Hand-over note after the customer visit

The customer is a cleaning contractor for offices, clinics and small shops. Staff mop at night, and night staff are hard to find. They want a self-driving indoor floor scrubber that works alone, and that a cleaner can also lead by a folding handle.

**Volume and money**
- 200 machines a year.
- Works cost about 6,000 euros each. Tooling for the whole machine may cost 30,000 euros at most.

**Size and mass**
- It passes 600 mm gaps between desks and parks under a 750 mm counter with the handle folded. The parking bay is 700 mm deep.
- Dry mass up to 65 kg.

**Work**
- Hard floors, often wet tile, with crumbs and grit. Detergent in the water.
- Clear loose dirt over at least 450 mm, including along walls. Scrub at least 250 mm wide and leave that strip dry in the same pass.
- At least 7 litres of clean water and room for 5 litres of dirty water. Usual load 10 kg of water.
- At least 0.7 m/s, and 2.5 hours on a charge. It charges itself.
- Door ramps up to 1 in 12.

**Safety**
- People walk about while it works. It must stop when it touches someone, and must not drive off a stair.
- Emergency stop to IEC 60947-5-1, in reach of a standing person. The machine must also hold on a ramp when stopped or without power.

**By hand**
- Grip between 800 and 1,100 mm above the floor when in use. Staff will pull, push and hold back with up to 200 N.

**Daily care**
- Cleaners have no tools. Whatever touches dirt must come out or open for rinsing by hand, with the machine standing on its wheels.
- The dirty water must drain into a bucket even with a flat battery.

The designer's answer:

**What the brief asks in numbers**

With 10 kg of water the machine weighs about 65 kg, or 638 N. I design for a 6° ramp, a little steeper than 1 in 12. It asks 638 × sin 6° = 67 N, or 2.3 N·m at each of two 140 mm wheels. A 200 N pull on a 403 mm handle puts 81 N·m into the deck.

**Design decisions**

1. **Scrub with a roller.** A 300 mm disc takes 300 mm of the length and only pushes crumbs about. An 80 × 300 mm roller in its hood takes 89 mm and throws them into a tray. A crescent squeegee follows, 344 mm across its rear blade, so it covers the scrubbed strip.

2. **Sweep the edges in a pass of their own.** Two 192 mm side brushes reach 536 mm across. At the front corners they would meet the casters, so they stand at the rear. The robot first sweeps dry and slowly astern, with the brushes leading and the squeegee up. Then it scrubs ahead with the brushes lifted. This costs driving time.

3. **Keep the drive wheels on the floor.** Two hub motors stand in one line, with casters on rigid posts at the front corners. A third one on a rigid post at the tail would lift the drive wheels at a ramp's foot. So the rear caster rides on a plunger with 30 mm of travel and a spring preloaded to 66 N. I estimate that the climb asks 61 N of it, which is close, so that load is to be weighed before the spring is ordered.

4. **Let the tools lie by their own weight.** Actuators pressing down with 300 N each could take 600 of the 638 N off the wheels. Instead each actuator hangs by its pin in two slots. Head and squeegee follow the floor by 15 mm each way and rise 30 mm. Each hangs on two parallel 95 mm links, 30 mm apart. If a tool catches, I estimate 270 N of tyre push at the floor. The lower link then bears 270 × 104 / 30 = 940 N.

5. **Electrics low, scanner in the middle, water on top.** A scanner on the deck would add height and look into the raised handle. It stands in an open slot between 382 and 422 mm. Under it, on an 8 mm aluminium chassis, lie the battery and drivers. Over it a 5 mm shelf carries the tanks. The slot's floor overhangs the shells by 3 mm, so spilt water drips off outside.

6. **Two nested tanks.** The clean one holds 0.0548 m² × 148 mm = 8 litres. The dirty one holds about 6 up to its float switch. The fan's 15 kPa on 0.074 m² presses its roof with 1.1 kN, so its wall is 6 mm where the clean tank has 3.

7. **A handle that pulls the way the machine dries.** It is hinged at the front and folds back over the deck. The cleaner walks ahead and leaves the dried floor alone. Raised by 120°, the bar stands at 610 + 403 × sin 120° = 959 mm. A friction hinge alone could not hold back, so a plunger locks it. At 17 mm from the pivot it bears 81 / 0.017 = 4.8 kN, which is 95 MPa of shear in its 8 mm pin. A 6 mm steel spine under the deck spreads the moment.

8. **A bumper with a real stroke.** A thin contact strip gives a signal but no room to stop. The whole front panel moves 16 mm on two ground pins, against two springs. By estimate the robot stops from 0.2 m/s within 11 mm, so scanner and cameras must slow it to that speed near anything.

9. **Look far enough ahead for stairs.** Two slanted sensors see the floor about 590 mm ahead of the axle, 365 mm beyond the foremost point where a caster can touch. I estimate 310 mm to stop from 0.8 m/s on wet tile, delay included.

10. **Let the tooling budget choose the processes.** One injection mould for a shell of this size would use up the 30,000 euros. Shells and bumper are vacuum formed from 3 mm ABS, with draft and round edges. The tanks are rotationally moulded. Flat and bent metal is laser cut, which needs no dies.

**What each drive needs and gives**

- Wheels: 2.3 N·m on the ramp; the motors give 6, and their spring-applied brakes 5.
- Roller: 0.5 N·m × 4 through the belt, less a tenth, gives 1.8 N·m, or 45 N at the bristles. The need is to be measured.
- Side brushes: 0.6 N·m, or 6 N at the rim. Their lifts give 60 N for about 7 N of weight.
- Head and squeegee lifts: 300 N each. The head weighs about 40 N.
- Handle: friction rings give 2.6 N·m against 2.2 of its own weight.

**Making**

- Chassis, deck, shelf and slot floor: aluminium 5052, laser cut and powder coated.
- Brackets, hangers and spine: mild steel, laser cut, bent where needed and plated or coated.
- Wet head: plates, hood, shafts and pins in stainless 304, laser cut or turned. Its bearing housings and the squeegee beam are anodised aluminium.
- Columns and deck posts: aluminium bar, sawn, faced and tapped, with a turned spigot on the rear posts.
- Handle fork, axle brackets and bumper guides: milled aluminium.
- Bezels, tray, duct, tank lid and handle covers: PA12, printed from powder.
- Bought: hub motors, gear motors, actuators, fan, pump, 25.6 V 40 Ah battery, computer, drivers, sensors, casters, brushes, bearings and hoses.

**Leads and hoses**

- The loom and the air hoses cross the scanner slot in one duct at the rear. It stands 8 mm above the shelf, so no spill runs down it.
- Deck and upper-shell leads end in plugs on a junction box, so the top lifts off.
- The stop button breaks the contactor's coil and the brakes' coils. The drives lose power, the wheels are braked and the computer stays on.

**Assembly**

1. Build head and squeegee on the bench and hang them under the chassis.
2. Add actuators, wheels, casters and side brush drives.
3. Fit the bumper. Its guides go in on their pins and are screwed down where that puts them, which takes up the frame's tolerance.
4. Fit drivers, fan, battery and loom, then slot floor, scanner, duct, shelf and tanks.
5. Fit the rear shell, which holds the clean tank's drain coupling, and test for leaks while the front is open. Then close with front shell, upper shell, deck and handle.
6. Fit side brushes and tray, then prove the stop circuit.

**Daily care without tools**

- The tray pulls out at the front.
- Two thumb screws free the roller, which slides out to the left. Two more free the squeegee.
- The side brushes, raised, pull off downward.
- A hatch opens on the clean tank's cap and the dirty tank's 108 × 116 mm mouth.
- A plugged hose pulls out astern and drains the dirty tank into a bucket.

**Check against the brief**

- Size: met as drawn; 629 of 700 long, 536 of 600 wide, 638 of 750 mm high folded. Dock, switching edges and support wheels must share the 71 mm left in the bay.
- Dry mass: met by estimate, 55 of 65 kg.
- Sweeping 450 mm: width met, 536 mm, dry and in a separate pass; the pick-up is to be tested.
- Scrubbing 250 mm: met, 300 mm. Drying in the same pass: to be tested.
- Water: met, 8 and about 6 litres against 7 and 5; the shelf is laid out for both tanks full, 140 N.
- Speed: met, 110 rpm on 140 mm wheels is 0.8 m/s against 0.7.
- Run time: not shown. At a mean 330 W, 2.5 h takes 825 of 1,024 Wh, but fan and roller motor are rated at 250 + 160 = 410 W, which takes it all. How far they can be throttled is to be worked out, or the battery must grow. The draw is to be measured. Docking is to be tested.
- Ramp: torque and brakes suffice. Grip at the ramp's foot on wet tile is to be tested, since it is close with the tools down.
- Stopping at a touch: to be tested at the bumper; missed above it, at the corners beside it, the flanks and the tail, where only distance sensors watch. Soft switching edges must cover these places, leave sensors and charging contacts free, and halt the wheels too; how far they must give has to be worked out, and may cost turning speed. On the flanks they may stand out by 18 mm at most, or the side brushes, 268 mm out against the shell's 250, no longer reach the wall.
- Stairs: to be tested.
- Emergency stop: the panel hole follows the standard; the bought button's certificate is to be checked. It stands 638 mm up, so a standing person may have to stoop a little: reach to be tested, and the button raised if it fails.
- Grip height: met, 959 mm between 800 and 1,100. The 200 N: not yet shown for the lock. At about 5.4 mm from the pin's guide, the 4.8 kN also bends it with some 510 MPa; its maker must confirm that load, or the pin must be thicker. Then it is to be tested. Missed for the machine, which tips if its wheels catch: 200 × 0.959 = 192 N·m against 638 × 0.225 = 144 at best, with all the weight over the axle. Pushed astern it tips too: dry, it sets 540 × 0.293 = 158 against the 192, with the rear caster touching 253 mm behind the axle and the weight, by estimate, at most 40 mm ahead of it. Support wheels must fold out ahead and astern when the handle is raised, clear of the cleaner's heels and high enough to leave the drive wheels down at a ramp's foot; their reach has to be worked out.
- Rinsing by hand: met by layout for roller, tray, dirty tank and side brushes. Open for the suction hose: its upper end sits behind the screwed upper shell, so flushing from the squeegee's end must be proved, or a hand coupling added. The squeegee comes off without tools, but its way out between drive wheel and side brush is tight and to be tested. Screws under the side brushes would need a hex key. So two pins in each hub drive the brush, and an O-ring on the hub's spigot clicks into its bore and holds it. Raised by 25 mm, the brush comes free after 9, and the fingers have 75 - 55 = 20 mm between it and the shell's edge. Its hold while sweeping and the pull that it takes are to be tested.
- Draining by hand: met by layout; the tank's floor lies at 433 mm inside, the hose at 402.
- Detergent: to be tested.
- Cost and tooling: not costed; quotes must come before release. Formed shells, moulded tanks, laser-cut metal and bought drives serve them.

Trade-offs that I accept:

- About 120 mm along each wall is only swept.
- The dirty tank is smaller than the clean one, so it can end a run early.
- With the head down, the squeegee may rise only 15 mm.

One clearance stays open: the head's end plates pass the front casters by only 2 mm at their lowest. Casters' play and head's tolerances are to be added up, and the casters moved if they need more.

I don't accept that only the bumper has contact sensing. The model below still lacks the switching edges and support wheels; I won't release it without both.

design.py (build123d, millimetres) builds the pieces and their assembly, and ends with product, the parts list, where each made piece names the folder of its shop programs. Its other words: bodies: what moves as one, the first standing still; joins: how the copies of a body hold; joints: a tree, each at 0 in the pose drawn; stops: copies that meet at the end of a range; loops: pins that close a linkage; couples: gears, screws, belts and cables; followers: pushed along until they touch; rolls: how it runs on the floor; springs: their two ends; cables: drawn only; order: each copy with the way it comes from, and how far; show: about six seconds of the product at work; along: threaded on before the wire is fixed; carries: the load of its use; yearly: how many are made in a year; spec: the ratings, loads, sizes and flows of such a product; drives: what moves each axis; tools: tool points with their payload. Part 1 of 6:

FILE: design.py
"""Self-driving floor scrubber with a folding handle. X points forward, Y left, Z up, from the floor under the drive axle."""
from functools import cache
from math import asin, cos, degrees, radians, sin, sqrt, tan

from build123d import *


# ---- Skin. A plan is (x, half width, first angle, straight run, ((radius, end angle), ...), half of the flat at its end).
WALL = 3
SEAM_X, SEAM_GAP, HALF_W = -38, 0.8, 250
FRONT_PLAN = (SEAM_X, HALF_W, 3, 100, ((650, 9), (172, 74)), 0)
REAR_PLAN = (SEAM_X, HALF_W, 3, 30, ((420, 11), (195, 72)), 40)  # flat for the charging contacts
FRONT_SKIRT_Z, REAR_SKIRT_Z, SHELL_TOP_Z, SLOT_Z0, SLOT_Z1 = 62, 75, 377.5, 382, 422
ARCH_R = 78
POD_PLAN = ((-100, 70), (-100, 241), (-208, 233), (-296, 138), (-272, 70))
POD_TOP_Z, POD_SLOPE, POD_R = 230, 9, 12
POD_WINDOW, POD_WINDOW_Z, POD_WINDOW_T = (82, 66), 118, 2
BUMPER_HALF_W, BUMPER_TOP_Z, BUMPER_R, BUMPER_GAP, BUMPER_TRAVEL = 184, 221, 52, 2, 16  # it stands ahead of the shell by its travel
BUMPER_BACK_X, BUMPER_TRIM, BUMPER_DRAFT, BUMPER_EDGE_R, BUMPER_RELIEF_W = 209, 15, 3, 7, 290  # its rim turns back into the shell
TRAY_NOTCH_W, TRAY_NOTCH_Z = 208, 77
ROLLER_NOTCH_W, ROLLER_NOTCH_Z = 110, 95  # in the left skirt, where the roller is drawn out
LIGHT_Z, LIGHT_H, LIGHT_ANGLE, LIGHT_L = 316, 34, 39, 156
SIDE_PLATE, SIDE_PLATE_U, SIDE_PLATE_Z, SIDE_PLATE_T, SONAR_PITCH, SONAR_D = (90, 62), 49, 292, 2, 42, 20
# Sensor bezels: width, height, corner radius, height of the middle, how far it stands out
BEZELS = {"Obstacle camera": (64, 70, 10, 338, 4), "Dock sensor": (96, 20, 7, 250, 4),
          "Depth camera": (104, 44, 9, 184, 4), "Colour camera": (28, 48, 13, 493, 4)}
BEZEL_DEPTH, BEZEL_LAP, BEZEL_WALL, SENSOR_RECESS, GLUE_LINE = 20, 3, 2, 3, 0.2
DROP_WINDOW, DROP_WINDOW_Z, DROP_WINDOW_T = (94, 25), 290, 2
HOOD_X, HOOD_HALF_W, HOOD_DRAFT, HOOD_EDGE_R = -10, 248, 3, 7
HOOD_FRONT = ((1270, 6), (168, 74))
HOOD_REAR_LOW, HOOD_REAR_HIGH = ((900, 8), (215, 72)), ((410, 8), (180, 72))
HOOD_TOP_Z, STEP_Z, STEP_X0, STEP_X1 = 593, 553, -42, -92
LEDGE_X, LEDGE_Z, BACK_LEAN = -235, 462, 10
BACK_W, BACK_H, BACK_T, BACK_R, BACK_PLATE_T = 300, 172, 32, 16, 5
BACK_SCREWS = [(x, y) for x in (-85, 85) for y in (-62, -18)]
DECK_T = 3
DECK_Z = HOOD_TOP_Z + DECK_T
LID_X, LID_Y, LID_L, LID_W, LID_R = 73, -128, 206, 144, 30
LID_LEDGE, FINGER_NOTCH = 6, (28, 44)  # two fingers get under the lid beside the ledge that it lies on
STEP_COVER_AT, STEP_COVER, STEP_COVER_T = (-128, -142), (56, 84), 2
HINGE_W, HINGE_T, HINGE_SCREWS = 40, 5, 12.5
STOP_AT, KEY_AT, SWITCH_HOLE = (112, 165), (34, 168), 22.3  # IEC 60947-5-1 panel hole

# ---- Handle
HANDLE_X, HANDLE_Z, HANDLE_L, HANDLE_SWING = 233, 610, 403, 120
STEM_W, STEM_H, STEM_WALL, STEM_R, STEM_NOSE = 60, 20, 2, 4, 9
BAR_D, BAR_WALL, BAR_L, GRIP_D, GRIP_L = 22, 2, 470, 32, 115
# Head of the handle: x from the pivot, width, bottom, top, corner radius
HEAD_ROWS = ((-260, 67, -12.5, 13, 6), (-283, 88, -15, 15, 9), (-305, 114, -23, 16, 12), (-327, 124, -30, 16, 13),
             (-350, 121, -29, 16, 13), (-373, 108, -22, 16, 12), (-396, 99, -18, 16, 11), (-420, 86, -14, 13, 9))
HEAD_WALL = 2
HEAD_SCREWS = [(x, y) for x in (-312, -356) for y in (-41, 41)]
DISPLAY_X, DISPLAY, DISPLAY_LEAD_D = -345, (76, 54), 12
HANDLE_CABLE_X, HANDLE_CABLE_D = HANDLE_X + 5, 24
FORK_BACK, FORK_FRONT, FORK_WALL_X, FORK_H, FORK_SCREW = 12, 30, 14.5, 26, (23, 38.5)
PLUG_L, PLUG_W, PLUG_PLAY, FRICTION_RING_L, PIN_FLAT, PIN_FLAT_L = 40, 22, 0.1, 12, 3.5, 15
# An index plunger in an ear of the left cheek locks the raised handle, so that it can push and hold back too
LOCK_R, LOCK_PIN_D, LOCK_HOLE, LOCK_TRAVEL, LOCK_THREAD, LOCK_PITCH, LOCK_THREAD_L, EAR_H, EAR_FRONT = 17, 8, 8.1, 9, 12, 1.5, 14, 13, 17.5
LOCK_X, LOCK_Z = -LOCK_R * cos(radians(HANDLE_SWING)), LOCK_R * sin(radians(HANDLE_SWING))
HEEL_BACK, HEEL_H, HEEL_SCREW_X = 34, 8, -25
HEEL_SCREWS = [(HANDLE_X + HEEL_SCREW_X, s * FORK_SCREW[1]) for s in (1, -1)]
SPINE_T, SPINE_XS, SPINE_WS, SPACER_D = 6, (-30, 264), (40, 96), 16
SPINE_Z = HOOD_TOP_Z - WALL - SPINE_T

# ---- Frame
CHASSIS_Z, CHASSIS_T, CHASSIS_INSET = 150, 8, 11
BAY_Z = CHASSIS_Z + CHASSIS_T
FLOOR_T, SHELF_T, BRACKET_T, SHELL_BRACKET_T = 3, 5, 3, 4
FLOOR_EAVE, FLOOR_SEAL_T, FLOOR_SEAL_SQUEEZE = 3, 8, 2  # the shells stray by 1.75
FLOOR_Z, TANK_Z = SLOT_Z0 - FLOOR_T, SLOT_Z1 + SHELF_T
COLUMN_D, POST_D, POST_SPIGOT_D, POST_THREAD = 16, 14, 10, (6, 16)
COLUMNS = [(x, s * y) for x, y in ((133, 215), (-82, 222)) for s in (1, -1)]
FRONT_COLUMNS = [(200, s * 108) for s in (1, -1)]  # they bear the handle and the clean tank, and stand behind the scanner
FRONT_POSTS = [(HANDLE_X + FORK_SCREW[0], s * FORK_SCREW[1]) for s in (1, -1)]
REAR_POSTS = [(-175, s * 130) for s in (1, -1)]
DUCT_X, DUCT_D, DUCT_FLAT, DUCT_WALL, DUCT_SHOULDER, DUCT_PLAY, DUCT_UPSTAND = -180, 130, 29, 4, 1.5, 0.2, 8
FRONT_BRACKET_U, REAR_BRACKET_U = 60, 13
FRONT_SHELL_SCREWS = [(x, z) for x in (-25, 25) for z in (172, 231)]
REAR_SHELL_SCREWS = [(0, z) for z in (205, 265, 325)]
FRONT_FOOT_SCREWS, REAR_FOOT_SCREWS = [(-12, 20), (12, 20)], [(0, 20), (0, 31)]
HOSE_WAY, CABLE_WAY_D, MOTOR_WAY = (-135, 32), 18, (-56, -72)
WHEEL_WAYS, FRONT_WAYS, REAR_WAYS = ([(x, s * y) for s in (1, -1)] for x, y in ((-56, 172), (142, 194), (-240, 95)))
CABLE_WAYS = [MOTOR_WAY, *WHEEL_WAYS, *FRONT_WAYS, *REAR_WAYS]

# ---- Running gear
WHEEL_D, WHEEL_W, WHEEL_Y, RIM_D = 140, 42, 208, 112
AXLE_Z = WHEEL_D / 2
AXLE_D, AXLE_FLAT, AXLE_THREAD = 15, 6, (6, 15)
AXLE_BRACKET_T, AXLE_CAP_T, AXLE_CAP_SCREW, AXLE_TOP_SCREWS = 20, 12, 15, (-26, 0, 26)
AXLE_BRACKET_Y = WHEEL_Y - 1 - AXLE_BRACKET_T / 2
# A spring-applied brake of 5 N m lies inside each winding. A 6 degree ramp asks 2.3 of it; on tile the tyres' grip sets the stop
STATOR_D, BRAKE_D, BRAKE_Z, BRAKE_L = 100, 74, 11, 22
CASTER_D, CASTER_W, CASTER_H, CASTER_TRAIL = 50, 20, 70, 21
CASTER_POST_D, CASTER_THREAD = 35, (10, 26)
CASTERS = [(205, 155), (205, -155), (-232, 0)]
# The weight lies between the drive wheels and the rigid front casters. The rear caster only steadies the tail: it gives way above 66 N, where
# a 6 degree climb with a full dirty tank asks 61. Its spring gains force faster than the weight shifts astern, so a tail that has dipped
# comes up again, and it is soft enough to leave the tyres their grip at that ramp's foot
CASTER_TRAVEL, PLUNGER_D, PLUNGER_BORE, SEAT_D, SEAT_T, WASHER_T = 30, 16, 16.2, 38, 3, 2
SLEEVE_D, SLEEVE_FLANGE_D, SLEEVE_FLANGE_T, SLEEVE_PCD = 26, 60, 9, 48
PLUNGER_Z = CASTER_H + SEAT_T
SLEEVE_L = CHASSIS_Z - PLUNGER_Z - CASTER_TRAVEL
CASTER_SPRING_D, CASTER_SPRING_WIRE, CASTER_SPRING_L = 33, 2.7, CHASSIS_Z - SLEEVE_FLANGE_T - PLUNGER_Z
BRUSH_X, BRUSH_Y, BRUSH_D, BRUSH_H = -210, 172, 192, 30
BRUSH_MOTOR_Z, BRUSH_MOTOR_PCD, BRUSH_HUB_L = 75, 28, 38
HUB_D, HUB_FLANGE_D, HUB_FLANGE_T, HUB_SCREW_Z, SHAFT_D = 20, 40, 7, 32, 8
# A hand pulls the raised brush off its hub: two pins drive it, and an O-ring on the hub's spigot clicks into its bore
HUB_SPIGOT_L, BRUSH_RING, BRUSH_RING_Z, BRUSH_PIN_X, BRUSH_PIN_D, BRUSH_PIN_L = 9, (17, 2), 5, 15, 4, 12
# Each side brush lies on the floor by its own weight and rides up two posts, by more than the 22 mm that the foot of a 6 degree ramp asks.
# An actuator lifts it clear of the dried floor by the head of a shoulder screw, or lets it sink as the bristles wear
BRUSH_FLOAT, BRUSH_LIFT, BRUSH_SINK = 30, 25, 5
SLIDER_Y, SLIDER, SLIDER_BORE, SLIDER_SCREW_X, SLIDER_THREAD = 31, (70, 21), 12.2, 7.5, (5, 15)
BRUSH_POST_D, BRUSH_POST_X, BRUSH_POST_L, BRUSH_ARM_W = 12, 23, 80, 30
BRUSH_ROD_Y, BRUSH_ROD_D, BRUSH_ROD_L, BRUSH_SHOULDER, BRUSH_ACTUATOR, BRUSH_ACTUATOR_SCREW_X = 50, 12, 76, 40, (22, 110), 16
BRUSH_ROD_Z = BRUSH_MOTOR_Z - BRACKET_T + BRUSH_SHOULDER

# ---- Lifts of the roller head and the squeegee: two parallel links and an actuator each
# Each actuator hangs by its pin in two slots. At work it runs out by FLOAT beyond touching the floor: the pin is then in the middle of its
# slots, and the tool lies on the floor by its own weight and follows it by FLOAT up and down.
LIFT, FLOAT, FLOAT_SLOT = 30, 15, 8.3
LINK_L, LINK_T, LINK_R, LINK_PITCH, LINK_Z = 95, 3, 9.5, 30, 74
LINK_RISE = degrees(asin(LIFT / 2 / LINK_L))
LINK_RUN = LINK_L * cos(radians(LINK_RISE))
HEAD_PIN_X, SQUEEGEE_PIN_X = 168, -69
CHEEK_Y, PIN_D, PIN_HOLE, END_PLAY = 40, 8, 8.1, 0.4
BUSH_D, BUSH_L, BUSH_FLANGE = 10, 5.5, 1
LINK_Y = CHEEK_Y + END_PLAY + BUSH_FLANGE
LONG_GRIP = CHEEK_Y + BUSH_L + 2 * END_PLAY
ACTUATOR_Z, ACTUATOR_W = 270, 36
MAST_Y = ACTUATOR_W / 2 + 0.5
SHORT_GRIP = MAST_Y + BRACKET_T + END_PLAY
CLIP_T, GROOVE_D, GROOVE_W, PIN_END = 0.7, 6, 0.75, 3  # DIN 6799 size 6
MAST_SCREWS, HANGER_SCREW_Y, CLINCH_HOLE = [(-8, 20), (8, 20)], 18, 6.4
HANGER_T = 4  # a hanger bears the tyres' whole push when its tool catches on the floor

# ---- Roller head
ROLLER_X, ROLLER_Y, ROLLER_D, ROLLER_L, ROLLER_CORE_D, ROLLER_GAP, ROW_TWIST = 107, 4, 80, 300, 40, 3, 60
ROLLER_Z = ROLLER_D / 2
SHROUD_R, SHROUD_T, END_PLATE_T, HEAD_LOW, HEAD_REAR_LOW = 43, 1.5, 4, -29, -20
# Two thumb screws free the idler plate. The roller then slides off its driving dog and out to the left, through the end frame and the skirt.
DRIVE_Y, IDLER_Y = (ROLLER_Y + s * (ROLLER_L / 2 + ROLLER_GAP) for s in (-1, 1))
IDLER_SCREWS = [(52, 32), (-52, -14)]
PLATE_Y, FRAME_Y = DRIVE_Y - END_PLATE_T, IDLER_Y - END_PLATE_T
SHROUD_FRONT = SHROUD_R + SHROUD_T
END_PLATE_EDGE = SHROUD_FRONT + 1.5
BELT_CENTRES, BELT_ANGLE, BELT_Y, BELT_W, BELT_PITCH, MOTOR_TEETH, ROLLER_TEETH = 75.7, 35, PLATE_Y - 15, 9, 3, 15, 60
MOTOR_AT = (-BELT_CENTRES * cos(radians(BELT_ANGLE)), BELT_CENTRES * sin(radians(BELT_ANGLE)))
MOTOR_D, MOTOR_L, MOTOR_PCD, BELT_TAKE_UP = 57, 95, 38, 2
BEARING_BORE, BEARING_D, BEARING_W = 12, 28, 8  # 6001
CIRCLIP_T, CIRCLIP_W, CIRCLIP_OFFSET, CIRCLIP_LUG, CIRCLIP_HOLE, CIRCLIP_GAP = 1.2, 2.9, 0.6, 4.8, 2, 5.4  # DIN 472, 28 x 1.2
CIRCLIP_GROOVE_D, CIRCLIP_GROOVE_W, CIRCLIP_EDGE = 29.4, 1.3, 2.2  # its groove, to DIN 472
BEARING_INSET = CIRCLIP_EDGE + CIRCLIP_GROOVE_W
HOUSING_D, HOUSING_T, HOUSING_SPIGOT_D, HOUSING_PCD, HOUSING_LIP_D, HOUSING_LIP_T = 54, 6, 34, 44, 23, 1.5
HOUSING_L = BEARING_INSET + BEARING_W + HOUSING_LIP_T
DOG_D, DOG_DEPTH, DOG_PLAY, DRIVE_END_L, IDLER_END_L = 16, 14, 2, 27.5, 9  # the play at each end takes up the weldment and the core's growth
DRIVE_FLATS, IDLER_FLATS = 12, 10  # they differ, so that the roller goes in one way round only
DOG_L, DOG_FLAT_L = DOG_DEPTH + ROLLER_GAP + BEARING_INSET, DOG_DEPTH + DOG_PLAY
PULLEY_FLAT, PULLEY_FLAT_L = 5, 10
GUARD_SCREWS, GUARD_H, GUARD_WALL, GUARD_LUG_T, GUARD_RADII = [(38, 12), (-39, -18)], 29.5, 1.5, 4, (32.5, 26.5)
DRIP_AT, DRIP_D, DRIP_WALL, DRIP_Y, DRIP_L, DRIP_JET = (35, 35), 6, 1, -166, 334, 1
DRIP_HOLES = [ROLLER_Y + 36 * (k - 3.5) - DRIP_Y for k in range(8)]
TRAY_L, TRAY_W, TRAY_H, TRAY_Z, TRAY_WALL = 98, 192, 32, 12, 1.5
TRAY_CATCH, TRAY_LIP, RUNNER_H, PULL_W, PULL_GAP, PULL_T = (TRAY_L - 40, TRAY_H - 10), 11, 3, 70, 17, 3

# ---- Squeegee
SWING_X, SWING, SWING_STOP_R, STOP_PIN_D = -45, 20, 24, 8  # a grooved pin ISO 8745
BEAM_X, BEAM_W, BEAM_SPAN, BEAM_END_R, BEAM_Z, BEAM_H = -106.5, 26, 43, 241, 20, 20
FRONT_FACE_R, REAR_FACE_R = 250, 233
FRONT_FACE_X, REAR_FACE_X = BEAM_X + BEAM_W / 2 + FRONT_FACE_R, BEAM_X - BEAM_W / 2 + REAR_FACE_R
BEAM_CENTRE_X = (FRONT_FACE_X + REAR_FACE_X) / 2
BLADE_T, BAND_T, FRONT_SPAN, REAR_SPAN, FLAP_W, BLADE_SCREWS = 3, 1.5, 40.5, 47.5, 14, (-33, -11, 11, 33)
BEAM_TOP, BLADE_THREAD, TONGUE_THREAD = BEAM_Z + BEAM_H, 9, 12
TONGUE_T, TONGUE_X, TONGUE_Y, TONGUE_W, SLIDE_WASHER_T = 6, -78, 113, 22, 1.5
TONGUE_SCREWS = [(TONGUE_X, s * TONGUE_Y) for s in (1, -1)]
YOKE_Z = BEAM_TOP + TONGUE_T + SLIDE_WASHER_T
HOSE_BORE, HOSE_D, PORT_SEAT_D, PORT_BORE, PORT_L = 25, 31, 22, 19, 26
PORT_SPIGOT_D, PORT_SPIGOT_L = PORT_SEAT_D - 0.1, 12
NOTCH, NOTCHES = (5, 8), range(-35, 36, 10)
# Three small casters bear the squeegee's weight and suction. Their stems are screwed in until the wheels stand BLADE_SET above the blades' edges,
# and locked: at work the blades then lie over by 35 degrees and no further, and the notches stay open.
BLADE_SET, SMALL_CASTER_SCALE, SMALL_CASTER_STEM, THIN_NUT_T = 2, 0.5, (6, 12), 3
SQUEEGEE_CASTERS, CASTER_EAR_R = [(-42, 88), (-42, -88), (-150, 0)], 10
ARM_SCREWS = [(BEAM_X + 1.5, s * 27) for s in (1, -1)]

# ---- Bumper frame and guides. Scanner and cameras slow the robot to 0.2 m/s near anything. The switches trip after 1.8 mm and halt the
# wheel driver over a line of their own, in 10 ms; springs and tyres have stopped 65 kg at 11 of the 16 mm, on wet tile.
BUMPER_Y, BUMPER_Z, BUMPER_PITCH, GUIDE_X, GUIDE, BOSS_X = 74, 174, 26, 194, (72, 48, 32), 270
# Each guide goes in on its pin and is screwed down where that puts it: its holes take up the frame's tolerance
GUIDE_SCREW_X, GUIDE_SCREW_HOLE = 26, 5.8  # ISO 273 coarse
SWITCH_L, SWITCH_THREAD_L, SWITCH_WAY_D, TARGET_D, TARGET_T = 80, 16, 8.5, 10, 3
BOSS_GAP, BOSS_D, BOSS_SPIGOT_D = BOSS_X - GUIDE_X - GUIDE[0] / 2, 16, 8
SPRING_D, SPRING_WIRE, SPRING_L = 19, 2, BOSS_GAP - BUSH_FLANGE
RAIL_T, RAIL_INSET, LOWER_RAIL_W, UPPER_RAIL_W, UPPER_RAIL_Z = 5, 10, 350, 280, 205
UPRIGHT_T, UPRIGHT_W, UPRIGHT_EAR = 12, 24, 10
GUIDE_PIN_D, GUIDE_BUSH_D, GUIDE_BUSH_L, GUIDE_BUSH_FLANGE_D = 12, 14, 9, 20
GUIDE_SEAT_D, GUIDE_RUN_D = GUIDE_PIN_D + 0.04, GUIDE_PIN_D - 0.02  # u6 and f7
GUIDE_CLIP_D, GUIDE_CLIP_T, GUIDE_GROOVE_D, GUIDE_GROOVE_W, GUIDE_PIN_END = 18.5, 1.1, 9, 1.15, 4  # DIN 6799 size 9
GUIDE_GRIP = BOSS_GAP + GUIDE[0] + BUSH_FLANGE

# ---- Water and air. A tank's plan is its corners (x, y, radius); the two nest, so that both mouths lie under the lid.
# The clean tank holds 8 litres. The dirty one holds 6 up to its float switch, and its wall bears the fan's 15 kPa.
CLEAN_X0, CLEAN_X1, CLEAN_Y0, CLEAN_Y1, CLEAN_H, CLEAN_WALL, CLEAN_STRAP_Y = 21, 238, -201, 143, 154, 3, 75
DIRTY_X0, DIRTY_X1, DIRTY_Y, DIRTY_H, DIRTY_WALL, DIRTY_STRAP_X = -150, 100, 205, 122, 6, -67
TANK_EDGE_R, TANK_CORNER_R, TANK_WIDE_R, TANK_GAP, TANK_JOG = 8, 24, 78, 4, (-78, 40)
CLEAN_PLAN = ((DIRTY_X1 + TANK_GAP, CLEAN_Y0, TANK_CORNER_R), (CLEAN_X1, CLEAN_Y0, TANK_WIDE_R), (CLEAN_X1, CLEAN_Y1, TANK_CORNER_R),
              (CLEAN_X0, CLEAN_Y1, TANK_CORNER_R), (CLEAN_X0, TANK_JOG[1] + 1, TANK_CORNER_R), (DIRTY_X1 + TANK_GAP, TANK_JOG[0] + 1, TANK_CORNER_R))
DIRTY_PLAN = ((DIRTY_X0, -DIRTY_Y, TANK_WIDE_R), (DIRTY_X1, -DIRTY_Y, TANK_CORNER_R), (DIRTY_X1, TANK_JOG[0], TANK_CORNER_R),
              (CLEAN_X0 - TANK_GAP, TANK_JOG[1], TANK_CORNER_R), (CLEAN_X0 - TANK_GAP, DIRTY_Y, TANK_CORNER_R), (DIRTY_X0, DIRTY_Y, TANK_WIDE_R))
LANE_Y = DIRTY_Y + 11  # where the leads and the feed tube pass the tanks
MOUTH_AT, MOUTH_D, VENT_D = (140, -128), 52, 2
# The dirty tank is washed out in place. Its dome holds the fan's intake 35 mm over the full level, and has a mouth that takes a forearm.
# Its floor falls from both ends to a gutter that runs from under the mouth to the drain; it stands on the gutter and on two rubber feet.
DOME_X, DOME_H, DOME_R, CLEAN_OUT_AT, CLEAN_OUT, CLEAN_OUT_R, CORD_D = (-46, -39), 28, 10, (35, -128), (108, 116), 30, 3
GUTTER_W, FLOOR_FALL, FLOOR_BLEND_R, TANK_FOOT_XS, TANK_FOOT_H = 50, 2.5, 200, (-105, -15), 10
ELBOW_Y, ELBOW_Z, ELBOW_REACH, ELBOW_DROP, ELBOW_INSIDE = 38, 526, 30, 45, 15
OUTLET_D, OUTLET_X, OUTLET_Z, OUTLET_BARB, FLOAT_Z, FLOAT_HOLE = 12, 172, 443, 16, 518, 23
# The strainer lies on the clean tank's floor under the mouth, on a slack tube, and is drawn out by the cap's cord to be rinsed.
# A hose pushed into the self-closing coupling in the tail drains the tank through it, without power.
STRAINER_D, STRAINER_H, STRAINER_BARB = 30, 12, 10
COUPLING_Y, COUPLING_Z, COUPLING_D, COUPLING_L, COUPLING_TEE, COUPLING_BARB = 26, 335, 12, 38, 21, 16
# The plugged drain hose lies round the duct in the scanner slot. It is pulled out astern, and empties the tank into a bucket without power.
DRAIN_X, DRAIN_R, DRAIN_Z, DRAIN_SEAT, DRAIN_TURN, DRAIN_TAIL = -100, 85, (SLOT_Z0 + SLOT_Z1) / 2, 18, 160, 25
HOLDER_TURN, HOLDER_W, HOLDER_PAD_T, HOLDER_SCREWS = 135, 26, 4, [(24, -6), (24, 6)]
DIFFUSER_L, DIFFUSER_BEND_Z, DIFFUSER_BEND, DIFFUSER_HOLE, DIFFUSER_LEAN, DIFFUSER_FLAT, DIFFUSER_NECK = 39, 16, 45, 19.5, 35, 5, 11
INTAKE_L, INTAKE_BORE, INTAKE_SOCKET, INTAKE_SEAL, BASKET_BARB = 117, 20, 10, (24, 2.5), 0.7
INTAKE_LEAD_L, INTAKE_LEAD_ANGLE, INTAKE_LEAD_RADII = 3, 15, (3, 0.5)  # the O-ring's lead-in, to ISO 3601-2
BALL_D, BALL_Y, BALL_SEAT_D, BALL_SEAT_Z, BASKET_D, BASKET_L, BASKET_WALL, FLOAT_HEAD = 35, 38, 24, 26, 39, 62, 1.5, (44, 18)
BALL_REST = BALL_SEAT_Z - BASKET_L + BASKET_WALL + BALL_D / 2
BALL_RISE = BALL_SEAT_Z - sqrt(BALL_D ** 2 - BALL_SEAT_D ** 2) / 2 - BALL_REST
FAN_AT, FAN_D, FAN_H, FAN_PCD, BUFFER_H, EXHAUST_D = (DUCT_X, -ELBOW_Y), 110, 115, 136, 20, 60
# The damp working air leaves the impeller's housing sideways, and a hose takes it under the chassis. The motor has its own dry air from the bay.
FAN_OUTLET_R, FAN_OUTLET_TURN, FAN_OUTLET_Z, FAN_BARB_Z, FAN_BARB_L, EXHAUST_END_Z = 69, -28, 91, 38, 22, 120
EXHAUST_AT = (FAN_AT[0] + FAN_OUTLET_R * cos(radians(FAN_OUTLET_TURN)), FAN_AT[1] + FAN_OUTLET_R * sin(radians(FAN_OUTLET_TURN)))

# ---- Electrics
BATTERY_X, BATTERY, BATTERY_FRAME_T, BATTERY_STRAP_X, STRAP_W, STRAP_T = 50, (170, 260, 175), 4, 70, 25, 1.2
BATTERY_SCREWS = [(BATTERY_X + x, y) for x in (-60, 60) for y in (-137, 137)]
BOARD_AT, BOARD, BOARD_T, BOARD_HOLES, BOARD_LIFT = (42, -178), (166, 62), 2, (156, 52), 10
# Every lead has a plug of its own on the control board, keyed by its kind: the loads along one edge, the signals along the other
LOAD_PLUGS = ("Right brush", "Pump", "Water valve", "Brake stop", "Left brake", "Right brake", "Left light", "Right light", "Stop button")
SIGNAL_PLUGS = ("Host", "Halt", "Level", *[f"{kind} {k + 1}" for kind, count in (("Bumper", 2), ("Sonar", 6), ("Drop", 6), ("Range", 2)) for k in range(count)], "Flow", "Fan")
BOARD_PLUGS = {"Left brush": (-64, 25), "Supply": (60, 24), **{name: (11.2 * k - 51, 25) for k, name in enumerate(LOAD_PLUGS)},
               **{name: (6.5 * k - 65, -24.5) for k, name in enumerate(SIGNAL_PLUGS)}}
LIDAR_X, LIDAR_SCREWS = 225, 46
# Two drop sensors look straight down ahead of the drive wheels. The front pair hangs under the slot floor and looks out crosswise through a window:
# it sees the floor 405 mm ahead of the casters and as far out as the tyres. Braking unloads the tyres, so on wet tile (friction 0.3) a stop from
# 0.8 m/s takes 270 mm and 40 of delay. The rear pair leans out under the skirt, and leads by 155 mm where 0.2 m/s astern needs 25.
DROP_SENSORS = [(92, s * 219) for s in (1, -1)]
DROP_MOUNTS = (((263, 45), FLOOR_Z, FLOOR_T, -42), ((-253, 62), CHASSIS_Z, CHASSIS_T, 180))  # the left brackets: place, plate's underside and thickness, heading
DROP_D, DROP_L, DROP_NOSE, DROP_LEAN, DROP_LEG, DROP_TAB, DROP_BRACKET_W, DROP_SCREWS = 12, 45, 12, 55, 50, 16, 22, (-16, -27)
TAIL_SONAR_Z, TAIL_SONAR_TURN = 132, 3  # two sonars watch the lane astern, where the duct blanks the scanner
CHARGE_Z, CHARGE_SCREW_Y = 112, 26
RECEIVER_Y, RECEIVER_Z = 26, 180  # the sensor in the nose finds the dock; two receivers over the contacts steer the robot back onto it
# Cased units: place, heading, length, width, height. Each is a case of its usual size on two M4 feet
UNITS = {"Computer": ((42, 168), 0, 130, 42, 120), "Wheel driver": ((-85, -135), 90, 100, 34, 97),
         "Cleaning driver": ((-85, 135), 90, 100, 34, 80), "Contactor": ((165, 140), 90, 50, 38, 55),
         "Converter": ((165, -140), 90, 56, 38, 32), "Fuse holder": ((230, 0), 90, 50, 22, 24),
         "Pump": ((-150, 130), 90, 80, 42, 46), "Water valve": ((-198, 82), 90, 30, 26, 48), "Flow sensor": ((-131, 198), 0, 36, 24, 30),
         "Fuse block": ((-140, -150), 90, 100, 44, 36), "Junction box": ((102, 174), 0, 50, 34, 70)}
BAY_UNITS = [name for name in UNITS if name != "Junction box"]  # that stands on the shelf, under the upper shell's opening for the switches
SOCKET_H = 8

UP, DOWN, AHEAD, ASTERN, LEFT, RIGHT = (0, 0, 1), (0, 0, -1), (1, 0, 0), (-1, 0, 0), (0, 1, 0), (0, -1, 0)
STANDING, HANGING = (Align.CENTER, Align.CENTER, Align.MIN), (Align.CENTER, Align.CENTER, Align.MAX)
PITCH = {3: 0.5, 4: 0.7, 5: 0.8, 6: 1, 8: 1.25, 10: 1.5, 12: 1}  # M12 x 1 for the drop sensors
CLEARANCE = {3: 3.4, 4: 4.5, 5: 5.5, 6: 6.6, 10: 11}  # ISO 273 medium
SINK = {4: 8.96, 5: 11.2, 6: 13.44}  # ISO 10642
EDGE_BREAK = 0.3  # on the cut edges of sheet that is too large to tumble
STRETCH = 0.95  # the free bore of a hose or grip, as a share of what it is pushed onto


# ---------------------------------------------------------------- Features that many pieces share
def on(point, way):
    """A place whose z axis points along way."""
    return Plane(point, x_dir=AHEAD if abs(Vector(way).Z) > 0.9 else Vector(UP).cross(Vector(way)), z_dir=way).location


def circle_of(diameter, count, first=0):
    return [(diameter / 2 * cos(radians(first + 360 * k / count)), diameter / 2 * sin(radians(first + 360 * k / count))) for k in range(count)]


def rod(point, way, d, length, mode=Mode.ADD):
    with Locations(on(point, way)):
        Cylinder(d / 2, length, align=STANDING, mode=mode)


def bore(point, way, d, depth):
    rod(point, way, d, depth, Mode.SUBTRACT)


def tapped(point, way, d, depth):
    """A blind thread, with three pitches of drilled hole under it."""
    bore(point, way, d, depth)
    bore(point, way, d - PITCH[d], depth + 3 * PITCH[d])


def outline(points, radius=0):
    with BuildSketch() as shape:
        area = sum(a[0] * b[1] - a[1] * b[0] for a, b in zip(points, [*points[1:], points[0]]))
        Polygon(*(points if area > 0 else points[::-1]), align=None)
        if radius:
            fillet(shape.vertices(), radius)
    return shape.sketch


def turned(*points):
    """A solid of revolution about z through (radius, z) points."""
    with BuildPart() as solid:
        with BuildSketch(Plane.XZ):
            add(outline(points))
        revolve(axis=Axis.Z)
    return solid.part


def tube(d, inside, length):
    return turned((inside / 2, 0), (d / 2, 0), (d / 2, length), (inside / 2, length))


def bent(path, t):
    """The section of sheet that lies to the left of path, bent at an inside radius of one thickness."""
    points = [Vector(p) for p in path]
    lefts = [Vector(UP).cross(b - a).normalized() for a, b in zip(points, points[1:])]
    pairs = list(zip([lefts[0], *lefts], [*lefts, lefts[-1]]))
    others = [p + (a + b) * (t / (1 + a.dot(b))) for p, (a, b) in zip(points, pairs)]
    with BuildSketch() as section:
        Polygon(*[(p.X, p.Y) for p in points + others[::-1]], align=None)
        for point, other, (a, b) in list(zip(points, others, pairs))[1:-1]:
            outer, inner = (point, other) if a.cross(b).Z > 0 else (other, point)
            fillet(section.vertices().sort_by_distance(outer)[0], 2 * t)
            fillet(section.vertices().sort_by_distance(inner)[0], t)
    return section.sketch


def spots(*names):
    """Where the copies of these pieces stand in plan."""
    return [(at.position.X, at.position.Y) for name in names for at in PLACES[name]]


def holes(points, d):
    with Locations(*points):
        Circle(d / 2, mode=Mode.SUBTRACT)


# ---------------------------------------------------------------- Skin
def plan_arcs(plan, way):
    """The tangent arcs of a plan's left side: centre x, centre y, radius, first and last angle. way is 1 ahead and -1 astern."""
    x, y, angle, run, turns, flat = plan
    x, y, arcs = x + way * run * cos(radians(angle)), y - run * sin(radians(angle)), []
    for radius, end in (*turns, (None, 90)):
        radius = radius or (y - flat) / cos(radians(angle))
        cx, cy = x - way * radius * sin(radians(angle)), y - radius * cos(radians(angle))
        arcs.append((cx, cy, radius, angle, end))
        x, y, angle = cx + way * radius * sin(radians(end)), cy + radius * cos(radians(end)), end
    return arcs


def plan_edges(plan, way, inset):
    x, half, first, run, _, flat = plan
    edges, ends = [], []
    for side in (1, -1):
        rows = [[(cx + way * (r - inset) * sin(radians(t)), side * (cy + (r - inset) * cos(radians(t)))) for t in (a, (a + b) / 2, b)]
                for cx, cy, r, a, b in plan_arcs(plan, way)]
        edges += [Edge.make_three_point_arc(*row) for row in rows]
        if run:
            edges.append(Edge.make_line((x, side * (half - inset / cos(radians(first)))), rows[0][0]))
        ends.append(rows[-1][-1])
    return edges + ([Edge.make_line(*ends)] if flat else [])


def plan_face(front, rear, inset):
    face = Face(Wire(plan_edges(front, 1, inset) + plan_edges(rear, -1, inset)))
    return face if face.normal_at().Z > 0 else -face


def body_plan(inset):
    return plan_face(FRONT_PLAN, REAR_PLAN, inset)


def hood_plan(z, inset):
    """The upper shell's outline at height z: drafted all round, and leaning forward at the rear."""
    share = (z - SLOT_Z1) / (HOOD_TOP_Z - SLOT_Z1)
    (flank, a), corner = [(low + (high - low) * share, end) for (low, end), (high, _) in zip(HOOD_REAR_LOW, HOOD_REAR_HIGH)]
    plans = [(HOOD_X, HOOD_HALF_W, 0, 0, turns, 0) for turns in (HOOD_FRONT, ((flank - inset, a), corner))]
    return plan_face(*plans, inset + (z - SLOT_Z1) * tan(radians(HOOD_DRAFT)))


NOSE_X, TAIL_X = body_plan(0).bounding_box().max.X, body_plan(0).bounding_box().min.X
CORNER_X, CORNER_Y, CORNER_R = plan_arcs(FRONT_PLAN, 1)[1][:3]
NOSE_CENTRE_X, _, NOSE_R = plan_arcs(FRONT_PLAN, 1)[-1][:3]


@cache
def lower_body(inset):
    with BuildPart() as body:
        extrude(body_plan(inset), SLOT_Z1, dir=UP)
    return body.part


@cache
def pod(inset):
    """The swelling over the left side brush's motor."""
    with BuildPart() as body:
        with BuildSketch():
            add(outline(POD_PLAN))
            if inset:
                offset(amount=-inset, kind=Kind.INTERSECTION)
        extrude(amount=SLOT_Z0)
        fillet(body.edges().filter_by(Axis.Z), POD_R + 6 - inset)
        split(bisect_by=Plane((POD_PLAN[0][0], 0, POD_TOP_Z), z_dir=(-sin(radians(POD_SLOPE)), 0, cos(radians(POD_SLOPE)))).offset(-inset), keep=Keep.BOTTOM)
        fillet(body.faces().sort_by(Axis.Z)[-1].edges(), POD_R - inset)
    return body.part


@cache
def rear_body(inset):
    with BuildPart() as body:
        add([lower_body(inset), pod(inset), pod(inset).mirror(Plane.XZ)])
    return body.part


def hood_profile(inset):
    """The upper shell from the side: deck, slope, step, the wall behind it and the ledge under the back panel."""
    wall_x = LEDGE_X + (STEP_Z - LEDGE_Z) * tan(radians(BACK_LEAN))
    corners = {(STEP_X0, HOOD_TOP_Z): 14, (STEP_X1, STEP_Z): 2 * DECK_T, (wall_x, STEP_Z): 12, (LEDGE_X, LEDGE_Z): 3}
    with BuildSketch() as profile:
        add(outline([(400, 300), (400, HOOD_TOP_Z), *corners, (-400, LEDGE_Z), (-400, 300)]))
        for corner, radius in corners.items():
            fillet(profile.vertices().sort_by_distance((*corner, 0))[0], radius)
        if inset:
            offset(amount=-inset)
    return profile.sketch


@cache
def upper_body(inset):
    with BuildPart() as body:
        loft([Pos(0, 0, z) * hood_plan(z, inset) for z in (SLOT_Z1 - 10, HOOD_TOP_Z + 5)], ruled=True)
        with BuildSketch(Plane.XZ):
            add(hood_profile(inset))
        extrude(amount=300, both=True, mode=Mode.INTERSECT)
        flanks = body.faces().filter_by(lambda f: f.bounding_box().min.Z < SLOT_Z1)
        rim = [e for e in body.edges() if sum(e in f.edges() for f in flanks) == 1]
        fillet(rim, HOOD_EDGE_R - inset)
    return body.part


def side_wall(way, side, u):
    """A place on the floor under the flat of a lower shell, u from the seam on its outer face; y points inward."""
    draft = FRONT_PLAN[2]
    return Pos(SEAM_X + way * u * cos(radians(draft)), side * (HALF_W - u * sin(radians(draft)))) * Rot(0, 0, 90 + 90 * side - way * side * draft)


def pod_face(side):
    a, b = (Vector(x, side * y, POD_WINDOW_Z) for x, y in POD_PLAN[2:4])
    return on((a + b) / 2, (b - a).cross(Vector(UP)).normalized() * side)


def tail_sonar(side):
    x, y, radius = plan_arcs(REAR_PLAN, -1)[-1][:3]
    return Pos(x, side * y) * Rot(0, 0, -side * TAIL_SONAR_TURN) * on((-radius, 0, TAIL_SONAR_Z), ASTERN)


def light_place(side):
    """The axis of a front corner at the light's height; x points through the middle of the light."""
    return Pos(CORNER_X, side * CORNER_Y, LIGHT_Z) * Rot(0, 0, side * (90 - LIGHT_ANGLE))


def bezel_outline(name, inset):
    w, h, r, z, _ = BEZELS[name]
    with BuildSketch() as shape:
        with Locations((0, z)):
            RectangleRounded(w - 2 * inset, h - 2 * inset, r - inset)
    return shape.sketch


def bumper_outline(grow):
    with BuildSketch() as shape:
        with Locations((0, BUMPER_TOP_Z + grow)):
            Rectangle(2 * (BUMPER_HALF_W + grow), BUMPER_TOP_Z - FRONT_SKIRT_Z + 25, align=(Align.CENTER, Align.MAX))
        fillet(shape.vertices().group_by(Axis.Y)[-1], BUMPER_R + grow)
        fillet(shape.vertices().group_by(Axis.Y)[0], 15)
    return shape.sketch


@cache
def bumper_body(inset):
    """Pushed home, flush with the shell."""
    back = BUMPER_BACK_X - BUMPER_TRIM
    with BuildPart() as body:
        extrude(Plane.YZ.offset(back) * bumper_outline(-inset), NOSE_X - back + 1, taper=BUMPER_DRAFT)
        add(lower_body(inset), mode=Mode.INTERSECT)
        flanks = body.faces().filter_by(lambda f: f.bounding_box().min.X < back + 1)
        fillet([e for e in body.edges() if sum(e in f.edges() for f in flanks) == 1], BUMPER_EDGE_R - inset)
    return body.part


def rounded(x, y, length, width, radius):
    with BuildSketch() as shape:
        with Locations((x, y)):
            if 2 * radius == length == width:
                Circle(radius)
            else:
                RectangleRounded(length, width, radius)
    return shape.sketch


# An opening is routed: a plane inside the shell whose z points out through the wall, and an outline on that plane.
def side_plane(side):
    return Plane(on((0, side * 100, 0), (0, side, 0)))


def arch_openings():
    return [(side_plane(side), rounded(0, AXLE_Z, 2 * ARCH_R, 2 * ARCH_R, ARCH_R)) for side in (1, -1)]


def sensor_opening(name):
    return Plane.YZ.offset(150), bezel_outline(name, BEZEL_LAP - 0.5)


def front_shell_openings():
    x0, x1 = (CORNER_X + CORNER_R * sin(radians(LIGHT_ANGLE + turn)) for turn in (-22, 22))
    lights = [(side_plane(side), rounded(-side * (x0 + x1) / 2, LIGHT_Z, x1 - x0, LIGHT_H - 14, 5)) for side in (1, -1)]
    notch = side_plane(1), rounded(-ROLLER_X, FRONT_SKIRT_Z, ROLLER_NOTCH_W, 2 * (ROLLER_NOTCH_Z - FRONT_SKIRT_Z), 12)
    drop = Plane.YZ.offset(150), rounded(0, DROP_WINDOW_Z, DROP_WINDOW[0] - 4 * BEZEL_LAP, DROP_WINDOW[1] - 2 * BEZEL_LAP, 5)
    return [sensor_opening("Obstacle camera"), sensor_opening("Dock sensor"), drop, (Plane.YZ.offset(150), bumper_outline(BUMPER_GAP)), notch, *lights,
            *arch_openings()]


def bumper_openings():
    with BuildSketch() as relief:  # the top of the rim is cut back along the shell's inside
        with Locations((-BUMPER_TRAVEL, 0)):
            add(body_plan(WALL))
        with Locations((BUMPER_BACK_X - BUMPER_TRIM, 0)):
            Rectangle(NOSE_X, BUMPER_RELIEF_W, align=(Align.MIN, Align.CENTER), mode=Mode.INTERSECT)
        fillet(relief.vertices().filter_by(lambda v: abs(v.Y) > BUMPER_RELIEF_W / 2 - 1), 10)
    return [sensor_opening("Depth camera"), (Plane.YZ.offset(150), rounded(0, FRONT_SKIRT_Z, TRAY_NOTCH_W, 2 * (TRAY_NOTCH_Z - FRONT_SKIRT_Z), 6)),
            (Plane.XY.offset(BUMPER_TOP_Z - BUMPER_R), relief.sketch)]


def upper_shell_openings():
    top = Plane.XY.offset(HOOD_TOP_Z - 10)
    hatch = rounded(LID_X, LID_Y, LID_L - 2 * LID_LEDGE, LID_W - 2 * LID_LEDGE, LID_R - LID_LEDGE)
    switches = rounded((STOP_AT[0] + KEY_AT[0]) / 2, STOP_AT[1], 124, 54, 10)
    return [(top, hatch), (top, switches), sensor_opening("Colour camera")]


def rout(openings):
    for plane, shape in openings:
        extrude(plane * shape, 200, dir=plane.z_dir, mode=Mode.SUBTRACT)


def trim(x0, x1, z0, z1):
    with Locations(((x0 + x1) / 2, 0, z0)):
        Box(x1 - x0, 600, z1 - z0, align=STANDING, mode=Mode.INTERSECT)


# Holes are drilled: places whose z axes point out of the wall, and a diameter.
def front_shell_holes():
    return [(PLACES["Front shell screw"], 5), (PLACES["Sonar"], SONAR_D)]


def rear_shell_holes():
    return [(PLACES["Rear shell screw"] + [on((TAIL_X, s * CHARGE_SCREW_Y, CHARGE_Z), ASTERN) for s in (1, -1)], 5),
            (PLACES["Pod window"] + PLACES["Dock receiver"] + PLACES["Tail sonar"], SONAR_D), ([on((TAIL_X, 0, CHARGE_Z), ASTERN)], CABLE_WAY_D),
            (PLACES["Coupling nut"], COUPLING_D + 0.5)]


def upper_shell_holes():
    return [([Pos(x, y, HOOD_TOP_Z) for x, y in spots("Fork spacer")], SPACER_D + 1),
            ([Pos(x, y, STEP_Z) for x, y in REAR_POSTS] + [Pos(x, y, HOOD_TOP_Z) for x, y in spots("Hinge nut")[:2]], POST_SPIGOT_D + 1),
            ([Pos(HANDLE_CABLE_X, 0, HOOD_TOP_Z)], HANDLE_CABLE_D),
            ([BACK * Pos(x, y) for x, y in BACK_SCREWS], 5)]


def pierce(groups):
    for places, d in groups:
        with Locations(*[at * Pos(0, 0, 1) for at in places]):
            Cylinder(d / 2, 8, align=HANGING, mode=Mode.SUBTRACT)


def make_front_shell():
    with BuildPart() as shell:
        add(lower_body(0))
        add(lower_body(WALL), mode=Mode.SUBTRACT)
        trim(SEAM_X + SEAM_GAP / 2, 400, FRONT_SKIRT_Z, SHELL_TOP_Z)
        rout(front_shell_openings())
        pierce(front_shell_holes())
    return shell.part


def make_rear_shell():
    with BuildPart() as shell:
        add(rear_body(0))
        add(rear_body(WALL), mode=Mode.SUBTRACT)
        trim(-400, SEAM_X - SEAM_GAP / 2, REAR_SKIRT_Z, SHELL_TOP_Z)
        rout(arch_openings())
        pierce(rear_shell_holes())
    return shell.part


def make_bumper():
    with BuildPart() as bumper:
        add(bumper_body(0))
        trim(BUMPER_BACK_X, 400, FRONT_SKIRT_Z, SLOT_Z0)
        add(bumper_body(WALL), mode=Mode.SUBTRACT)
        rout(bumper_openings())
    return bumper.part


def make_upper_shell():
    with BuildPart() as shell:
        add(upper_body(0))
        trim(-400, 400, SLOT_Z1, 700)
        add(upper_body(WALL), mode=Mode.SUBTRACT)
        rout(upper_shell_openings())
        pierce(upper_shell_holes())
    return shell.part


def back_body(inset):
    """The back panel, lying on its open front."""
    with BuildPart() as body:
        for z in (-10, BACK_T - inset):
            less = inset + z * tan(radians(HOOD_DRAFT))
            with BuildSketch(Plane.XY.offset(z)):
                RectangleRounded(BACK_W - 2 * less, BACK_H - 2 * less, BACK_R - less)
        loft(ruled=True)
        fillet(body.faces().sort_by(Axis.Z)[-1].edges(), HOOD_EDGE_R - inset)
    return body.part


def make_back_panel():
    with BuildPart() as panel:
        add(back_body(0))
        split(bisect_by=Plane.XY.offset(SEAM_GAP / 2))
        add(back_body(WALL), mode=Mode.SUBTRACT)
    return panel.part


def make_back_plate():
    less = WALL + 0.25
    with BuildPart() as plate:
        with BuildSketch():
            RectangleRounded(BACK_W - 2 * less, BACK_H - 2 * less, BACK_R - less)
            holes(BACK_SCREWS, 4)
        extrude(amount=BACK_PLATE_T)
    return plate.part


def make_deck():
    rear_x, inset = LEDGE_X + 24, HOOD_EDGE_R - 2
    with BuildPart() as deck:
        with BuildSketch(Plane.XZ):
            add(bent([(rear_x, STEP_Z), (STEP_X1, STEP_Z), (STEP_X0, HOOD_TOP_Z), (300, HOOD_TOP_Z)], DECK_T))
        extrude(amount=HALF_W, both=True)
        with BuildSketch(Plane.XY.offset(STEP_Z - 1)):
            add(plan_face((HOOD_X, HOOD_HALF_W, 0, 0, HOOD_FRONT, 0), (HOOD_X, HOOD_HALF_W, 0, 0, ((520, 8), (188, 72)), 0),
                          inset + (HOOD_TOP_Z - SLOT_Z1) * tan(radians(HOOD_DRAFT))))
            add(rounded(LID_X, LID_Y, LID_L + 2, LID_W + 2, LID_R + 1), mode=Mode.SUBTRACT)
            holes([STOP_AT, KEY_AT], SWITCH_HOLE)
            holes(FRONT_POSTS + HEEL_SCREWS + REAR_POSTS, CLEARANCE[6])
            holes([(HANDLE_CABLE_X, 0)], HANDLE_CABLE_D)
            holes(spots("Hinge screw")[:2], CLEARANCE[4])
        extrude(amount=60, mode=Mode.INTERSECT)
    return deck.part


def make_lid():
    with BuildPart() as lid:
        with BuildSketch():
            RectangleRounded(LID_L, LID_W, LID_R)
            holes([(x - LID_X, y - LID_Y) for x, y in spots("Hinge screw")[2:]], CLEARANCE[4])
            with Locations((-LID_L / 2, 0)):
                RectangleRounded(2 * FINGER_NOTCH[0], FINGER_NOTCH[1], 10, mode=Mode.SUBTRACT)
        extrude(amount=DECK_T)
    return lid.part


def make_step_cover():
    with BuildPart() as cover:
        extrude(rounded(0, 0, *STEP_COVER, 6), STEP_COVER_T)
    return cover.part

def sensor_nose(name):
    z = BEZELS[name][3]
    return hood_plan(z, 0).bounding_box().max.X if z > SLOT_Z1 else NOSE_X + BUMPER_TRAVEL * (z < BUMPER_TOP_Z)


def sensor_screws(name):
    w, h, _, z, _ = BEZELS[name]
    return [(s * (w / 2 - 12), z) if w > 40 else (0, z + s * (h / 2 - 12)) for s in (1, -1)]


def bezel(name):
    """A cup that passes through the shell, with a rim that is bonded to its outside."""
    *_, z, proud = BEZELS[name]
    nose = sensor_nose(name)
    front, back = Plane.YZ.offset(nose + proud), nose - BEZEL_DEPTH
    with BuildPart() as cup:
        extrude(front * bezel_outline(name, 0), -proud - 8)
        chamfer(cup.faces().sort_by(Axis.X)[-1].edges(), 1.5)
        add(Pos(GLUE_LINE, 0) * (upper_body(0) if z > SLOT_Z1 else Pos(nose - NOSE_X, 0) * lower_body(0)), mode=Mode.SUBTRACT)
        extrude(front * bezel_outline(name, BEZEL_LAP), -proud - BEZEL_DEPTH)
        extrude(front * bezel_outline(name, BEZEL_LAP + BEZEL_WALL), BEZEL_WALL - proud - BEZEL_DEPTH, mode=Mode.SUBTRACT)
        for y, height in sensor_screws(name):
            bore((back, y, height), AHEAD, CLEARANCE[3], BEZEL_WALL)
        bore((back, 0, z), AHEAD, 9, BEZEL_WALL)
    return cup.part


def make_obstacle_camera_bezel():
    return bezel("Obstacle camera")


def make_dock_sensor_bezel():
    return bezel("Dock sensor")


def make_depth_camera_bezel():
    return bezel("Depth camera")


def make_colour_camera_bezel():
    return bezel("Colour camera")


def curved_strip(radius, t, z0, z1, half_angle):
    """A strip on a cylinder about z, with its middle on +x."""
    with BuildPart() as strip:
        with BuildSketch(Plane.XZ.rotated((0, 0, -half_angle))):
            add(outline([(radius, z0), (radius + t, z0), (radius + t, z1), (radius, z1)]))
        revolve(axis=Axis.Z, revolution_arc=2 * half_angle)
    return strip.part


def make_light_bar():
    end = degrees((LIGHT_L - LIGHT_H) / 2 / (CORNER_R + WALL / 2))
    with BuildPart() as lens:
        for angle in (-end, end):
            way = Vector(AHEAD).rotate(Axis.Z, angle)
            rod(way * (CORNER_R - 5), way, LIGHT_H, 10)
        add(curved_strip(CORNER_R, WALL, -LIGHT_H, LIGHT_H, 2 * end), mode=Mode.INTERSECT)
        add(curved_strip(CORNER_R - 1, WALL + 2, -LIGHT_H, LIGHT_H, end), mode=Mode.SUBTRACT)
        add(curved_strip(CORNER_R, WALL, -LIGHT_H / 2, LIGHT_H / 2, end))
    return lens.part


def make_drop_window():
    """Black acrylic that passes infrared."""
    return curved_strip(NOSE_R, DROP_WINDOW_T, -DROP_WINDOW[1] / 2, DROP_WINDOW[1] / 2, degrees(DROP_WINDOW[0] / 2 / NOSE_R))


def make_sonar_plate():
    with BuildPart() as plate:
        with BuildSketch():
            RectangleRounded(*SIDE_PLATE, 8)
            holes([(s * SONAR_PITCH / 2, 0) for s in (1, -1)], SONAR_D + 0.4)
        extrude(amount=SIDE_PLATE_T)
    return plate.part


def make_pod_window():
    with BuildPart() as pane:
        with BuildSketch():
            RectangleRounded(*POD_WINDOW, 10)
        extrude(amount=POD_WINDOW_T)
    return pane.part


# ---------------------------------------------------------------- Handle, about its pivot
def make_handle_stem():
    with BuildPart() as stem:
        with BuildSketch(Plane.YZ.offset(STEM_NOSE)):
            RectangleRounded(STEM_W, STEM_H, STEM_R)
            RectangleRounded(STEM_W - 2 * STEM_WALL, STEM_H - 2 * STEM_WALL, STEM_R - STEM_WALL, mode=Mode.SUBTRACT)
        extrude(amount=6 - STEM_NOSE - HANDLE_L)
        bore((-HANDLE_L, -STEM_W, 0), LEFT, BAR_D, 2 * STEM_W)  # cope for the handlebar
        bore((0, -STEM_W, 0), LEFT, BUSH_D, 2 * STEM_W)
        bore((-LOCK_R, 0, 0), LEFT, LOCK_HOLE, STEM_W)
        bore((DISPLAY_X, 0, 0), UP, DISPLAY_LEAD_D, STEM_H)  # the display's lead
    return stem.part


def make_stem_plug():
    """Two are bonded into the stem's root, with the display's lead between them. They back its walls at the bushes, stop and lock"""
    with BuildPart() as plug:
        with BuildSketch(Plane.YZ.offset(STEM_NOSE)):
            RectangleRounded(PLUG_W, STEM_H - 2 * (STEM_WALL + PLUG_PLAY), STEM_R - STEM_WALL)
        extrude(amount=-PLUG_L)
        for x, d in ((0, BUSH_D), (-LOCK_R, LOCK_HOLE)):
            bore((x, -PLUG_W / 2, 0), LEFT, d, PLUG_W)
    return plug.part


def make_handlebar():
    return tube(BAR_D, BAR_D - 2 * BAR_WALL, BAR_L)


@cache
def handle_head(inset):
    with BuildPart() as head:
        for k, (x, width, z0, z1, r) in enumerate(HEAD_ROWS):
            with BuildSketch(Plane.YZ.offset(x - inset * (k == 0) + inset * (k == len(HEAD_ROWS) - 1))):
                with Locations((0, (z0 + z1) / 2)):
                    RectangleRounded(width - 2 * inset, z1 - z0 - 2 * inset, r - inset)
        loft()
    return head.part


def handle_cover(keep):
    with BuildPart() as room:
        add(handle_head(HEAD_WALL))
        for x, y in HEAD_SCREWS:
            bore((x, y, -40), UP, 11, 80)
    with BuildPart() as cover:
        add(handle_head(0))
        add(room.part, mode=Mode.SUBTRACT)
        with BuildSketch(Plane.YZ.offset(HEAD_ROWS[0][0] + 1)):
            RectangleRounded(STEM_W + 0.2, STEM_H, STEM_R)
        extrude(amount=-HANDLE_L - HEAD_ROWS[0][0], mode=Mode.SUBTRACT)
        bore((-HANDLE_L, -100, 0), LEFT, BAR_D + 0.2, 200)
        split(bisect_by=Plane.XY, keep=keep)
    return cover.part


def make_upper_handle_cover():
    with BuildPart() as cover:
        add(handle_cover(Keep.TOP))
        extrude(rounded(DISPLAY_X, 0, DISPLAY[0] + 0.6, DISPLAY[1] + 0.6, 4), 30, mode=Mode.SUBTRACT)
        for x, y in HEAD_SCREWS:
            bore((x, y, 0), UP, 2.8, 12)
    return cover.part
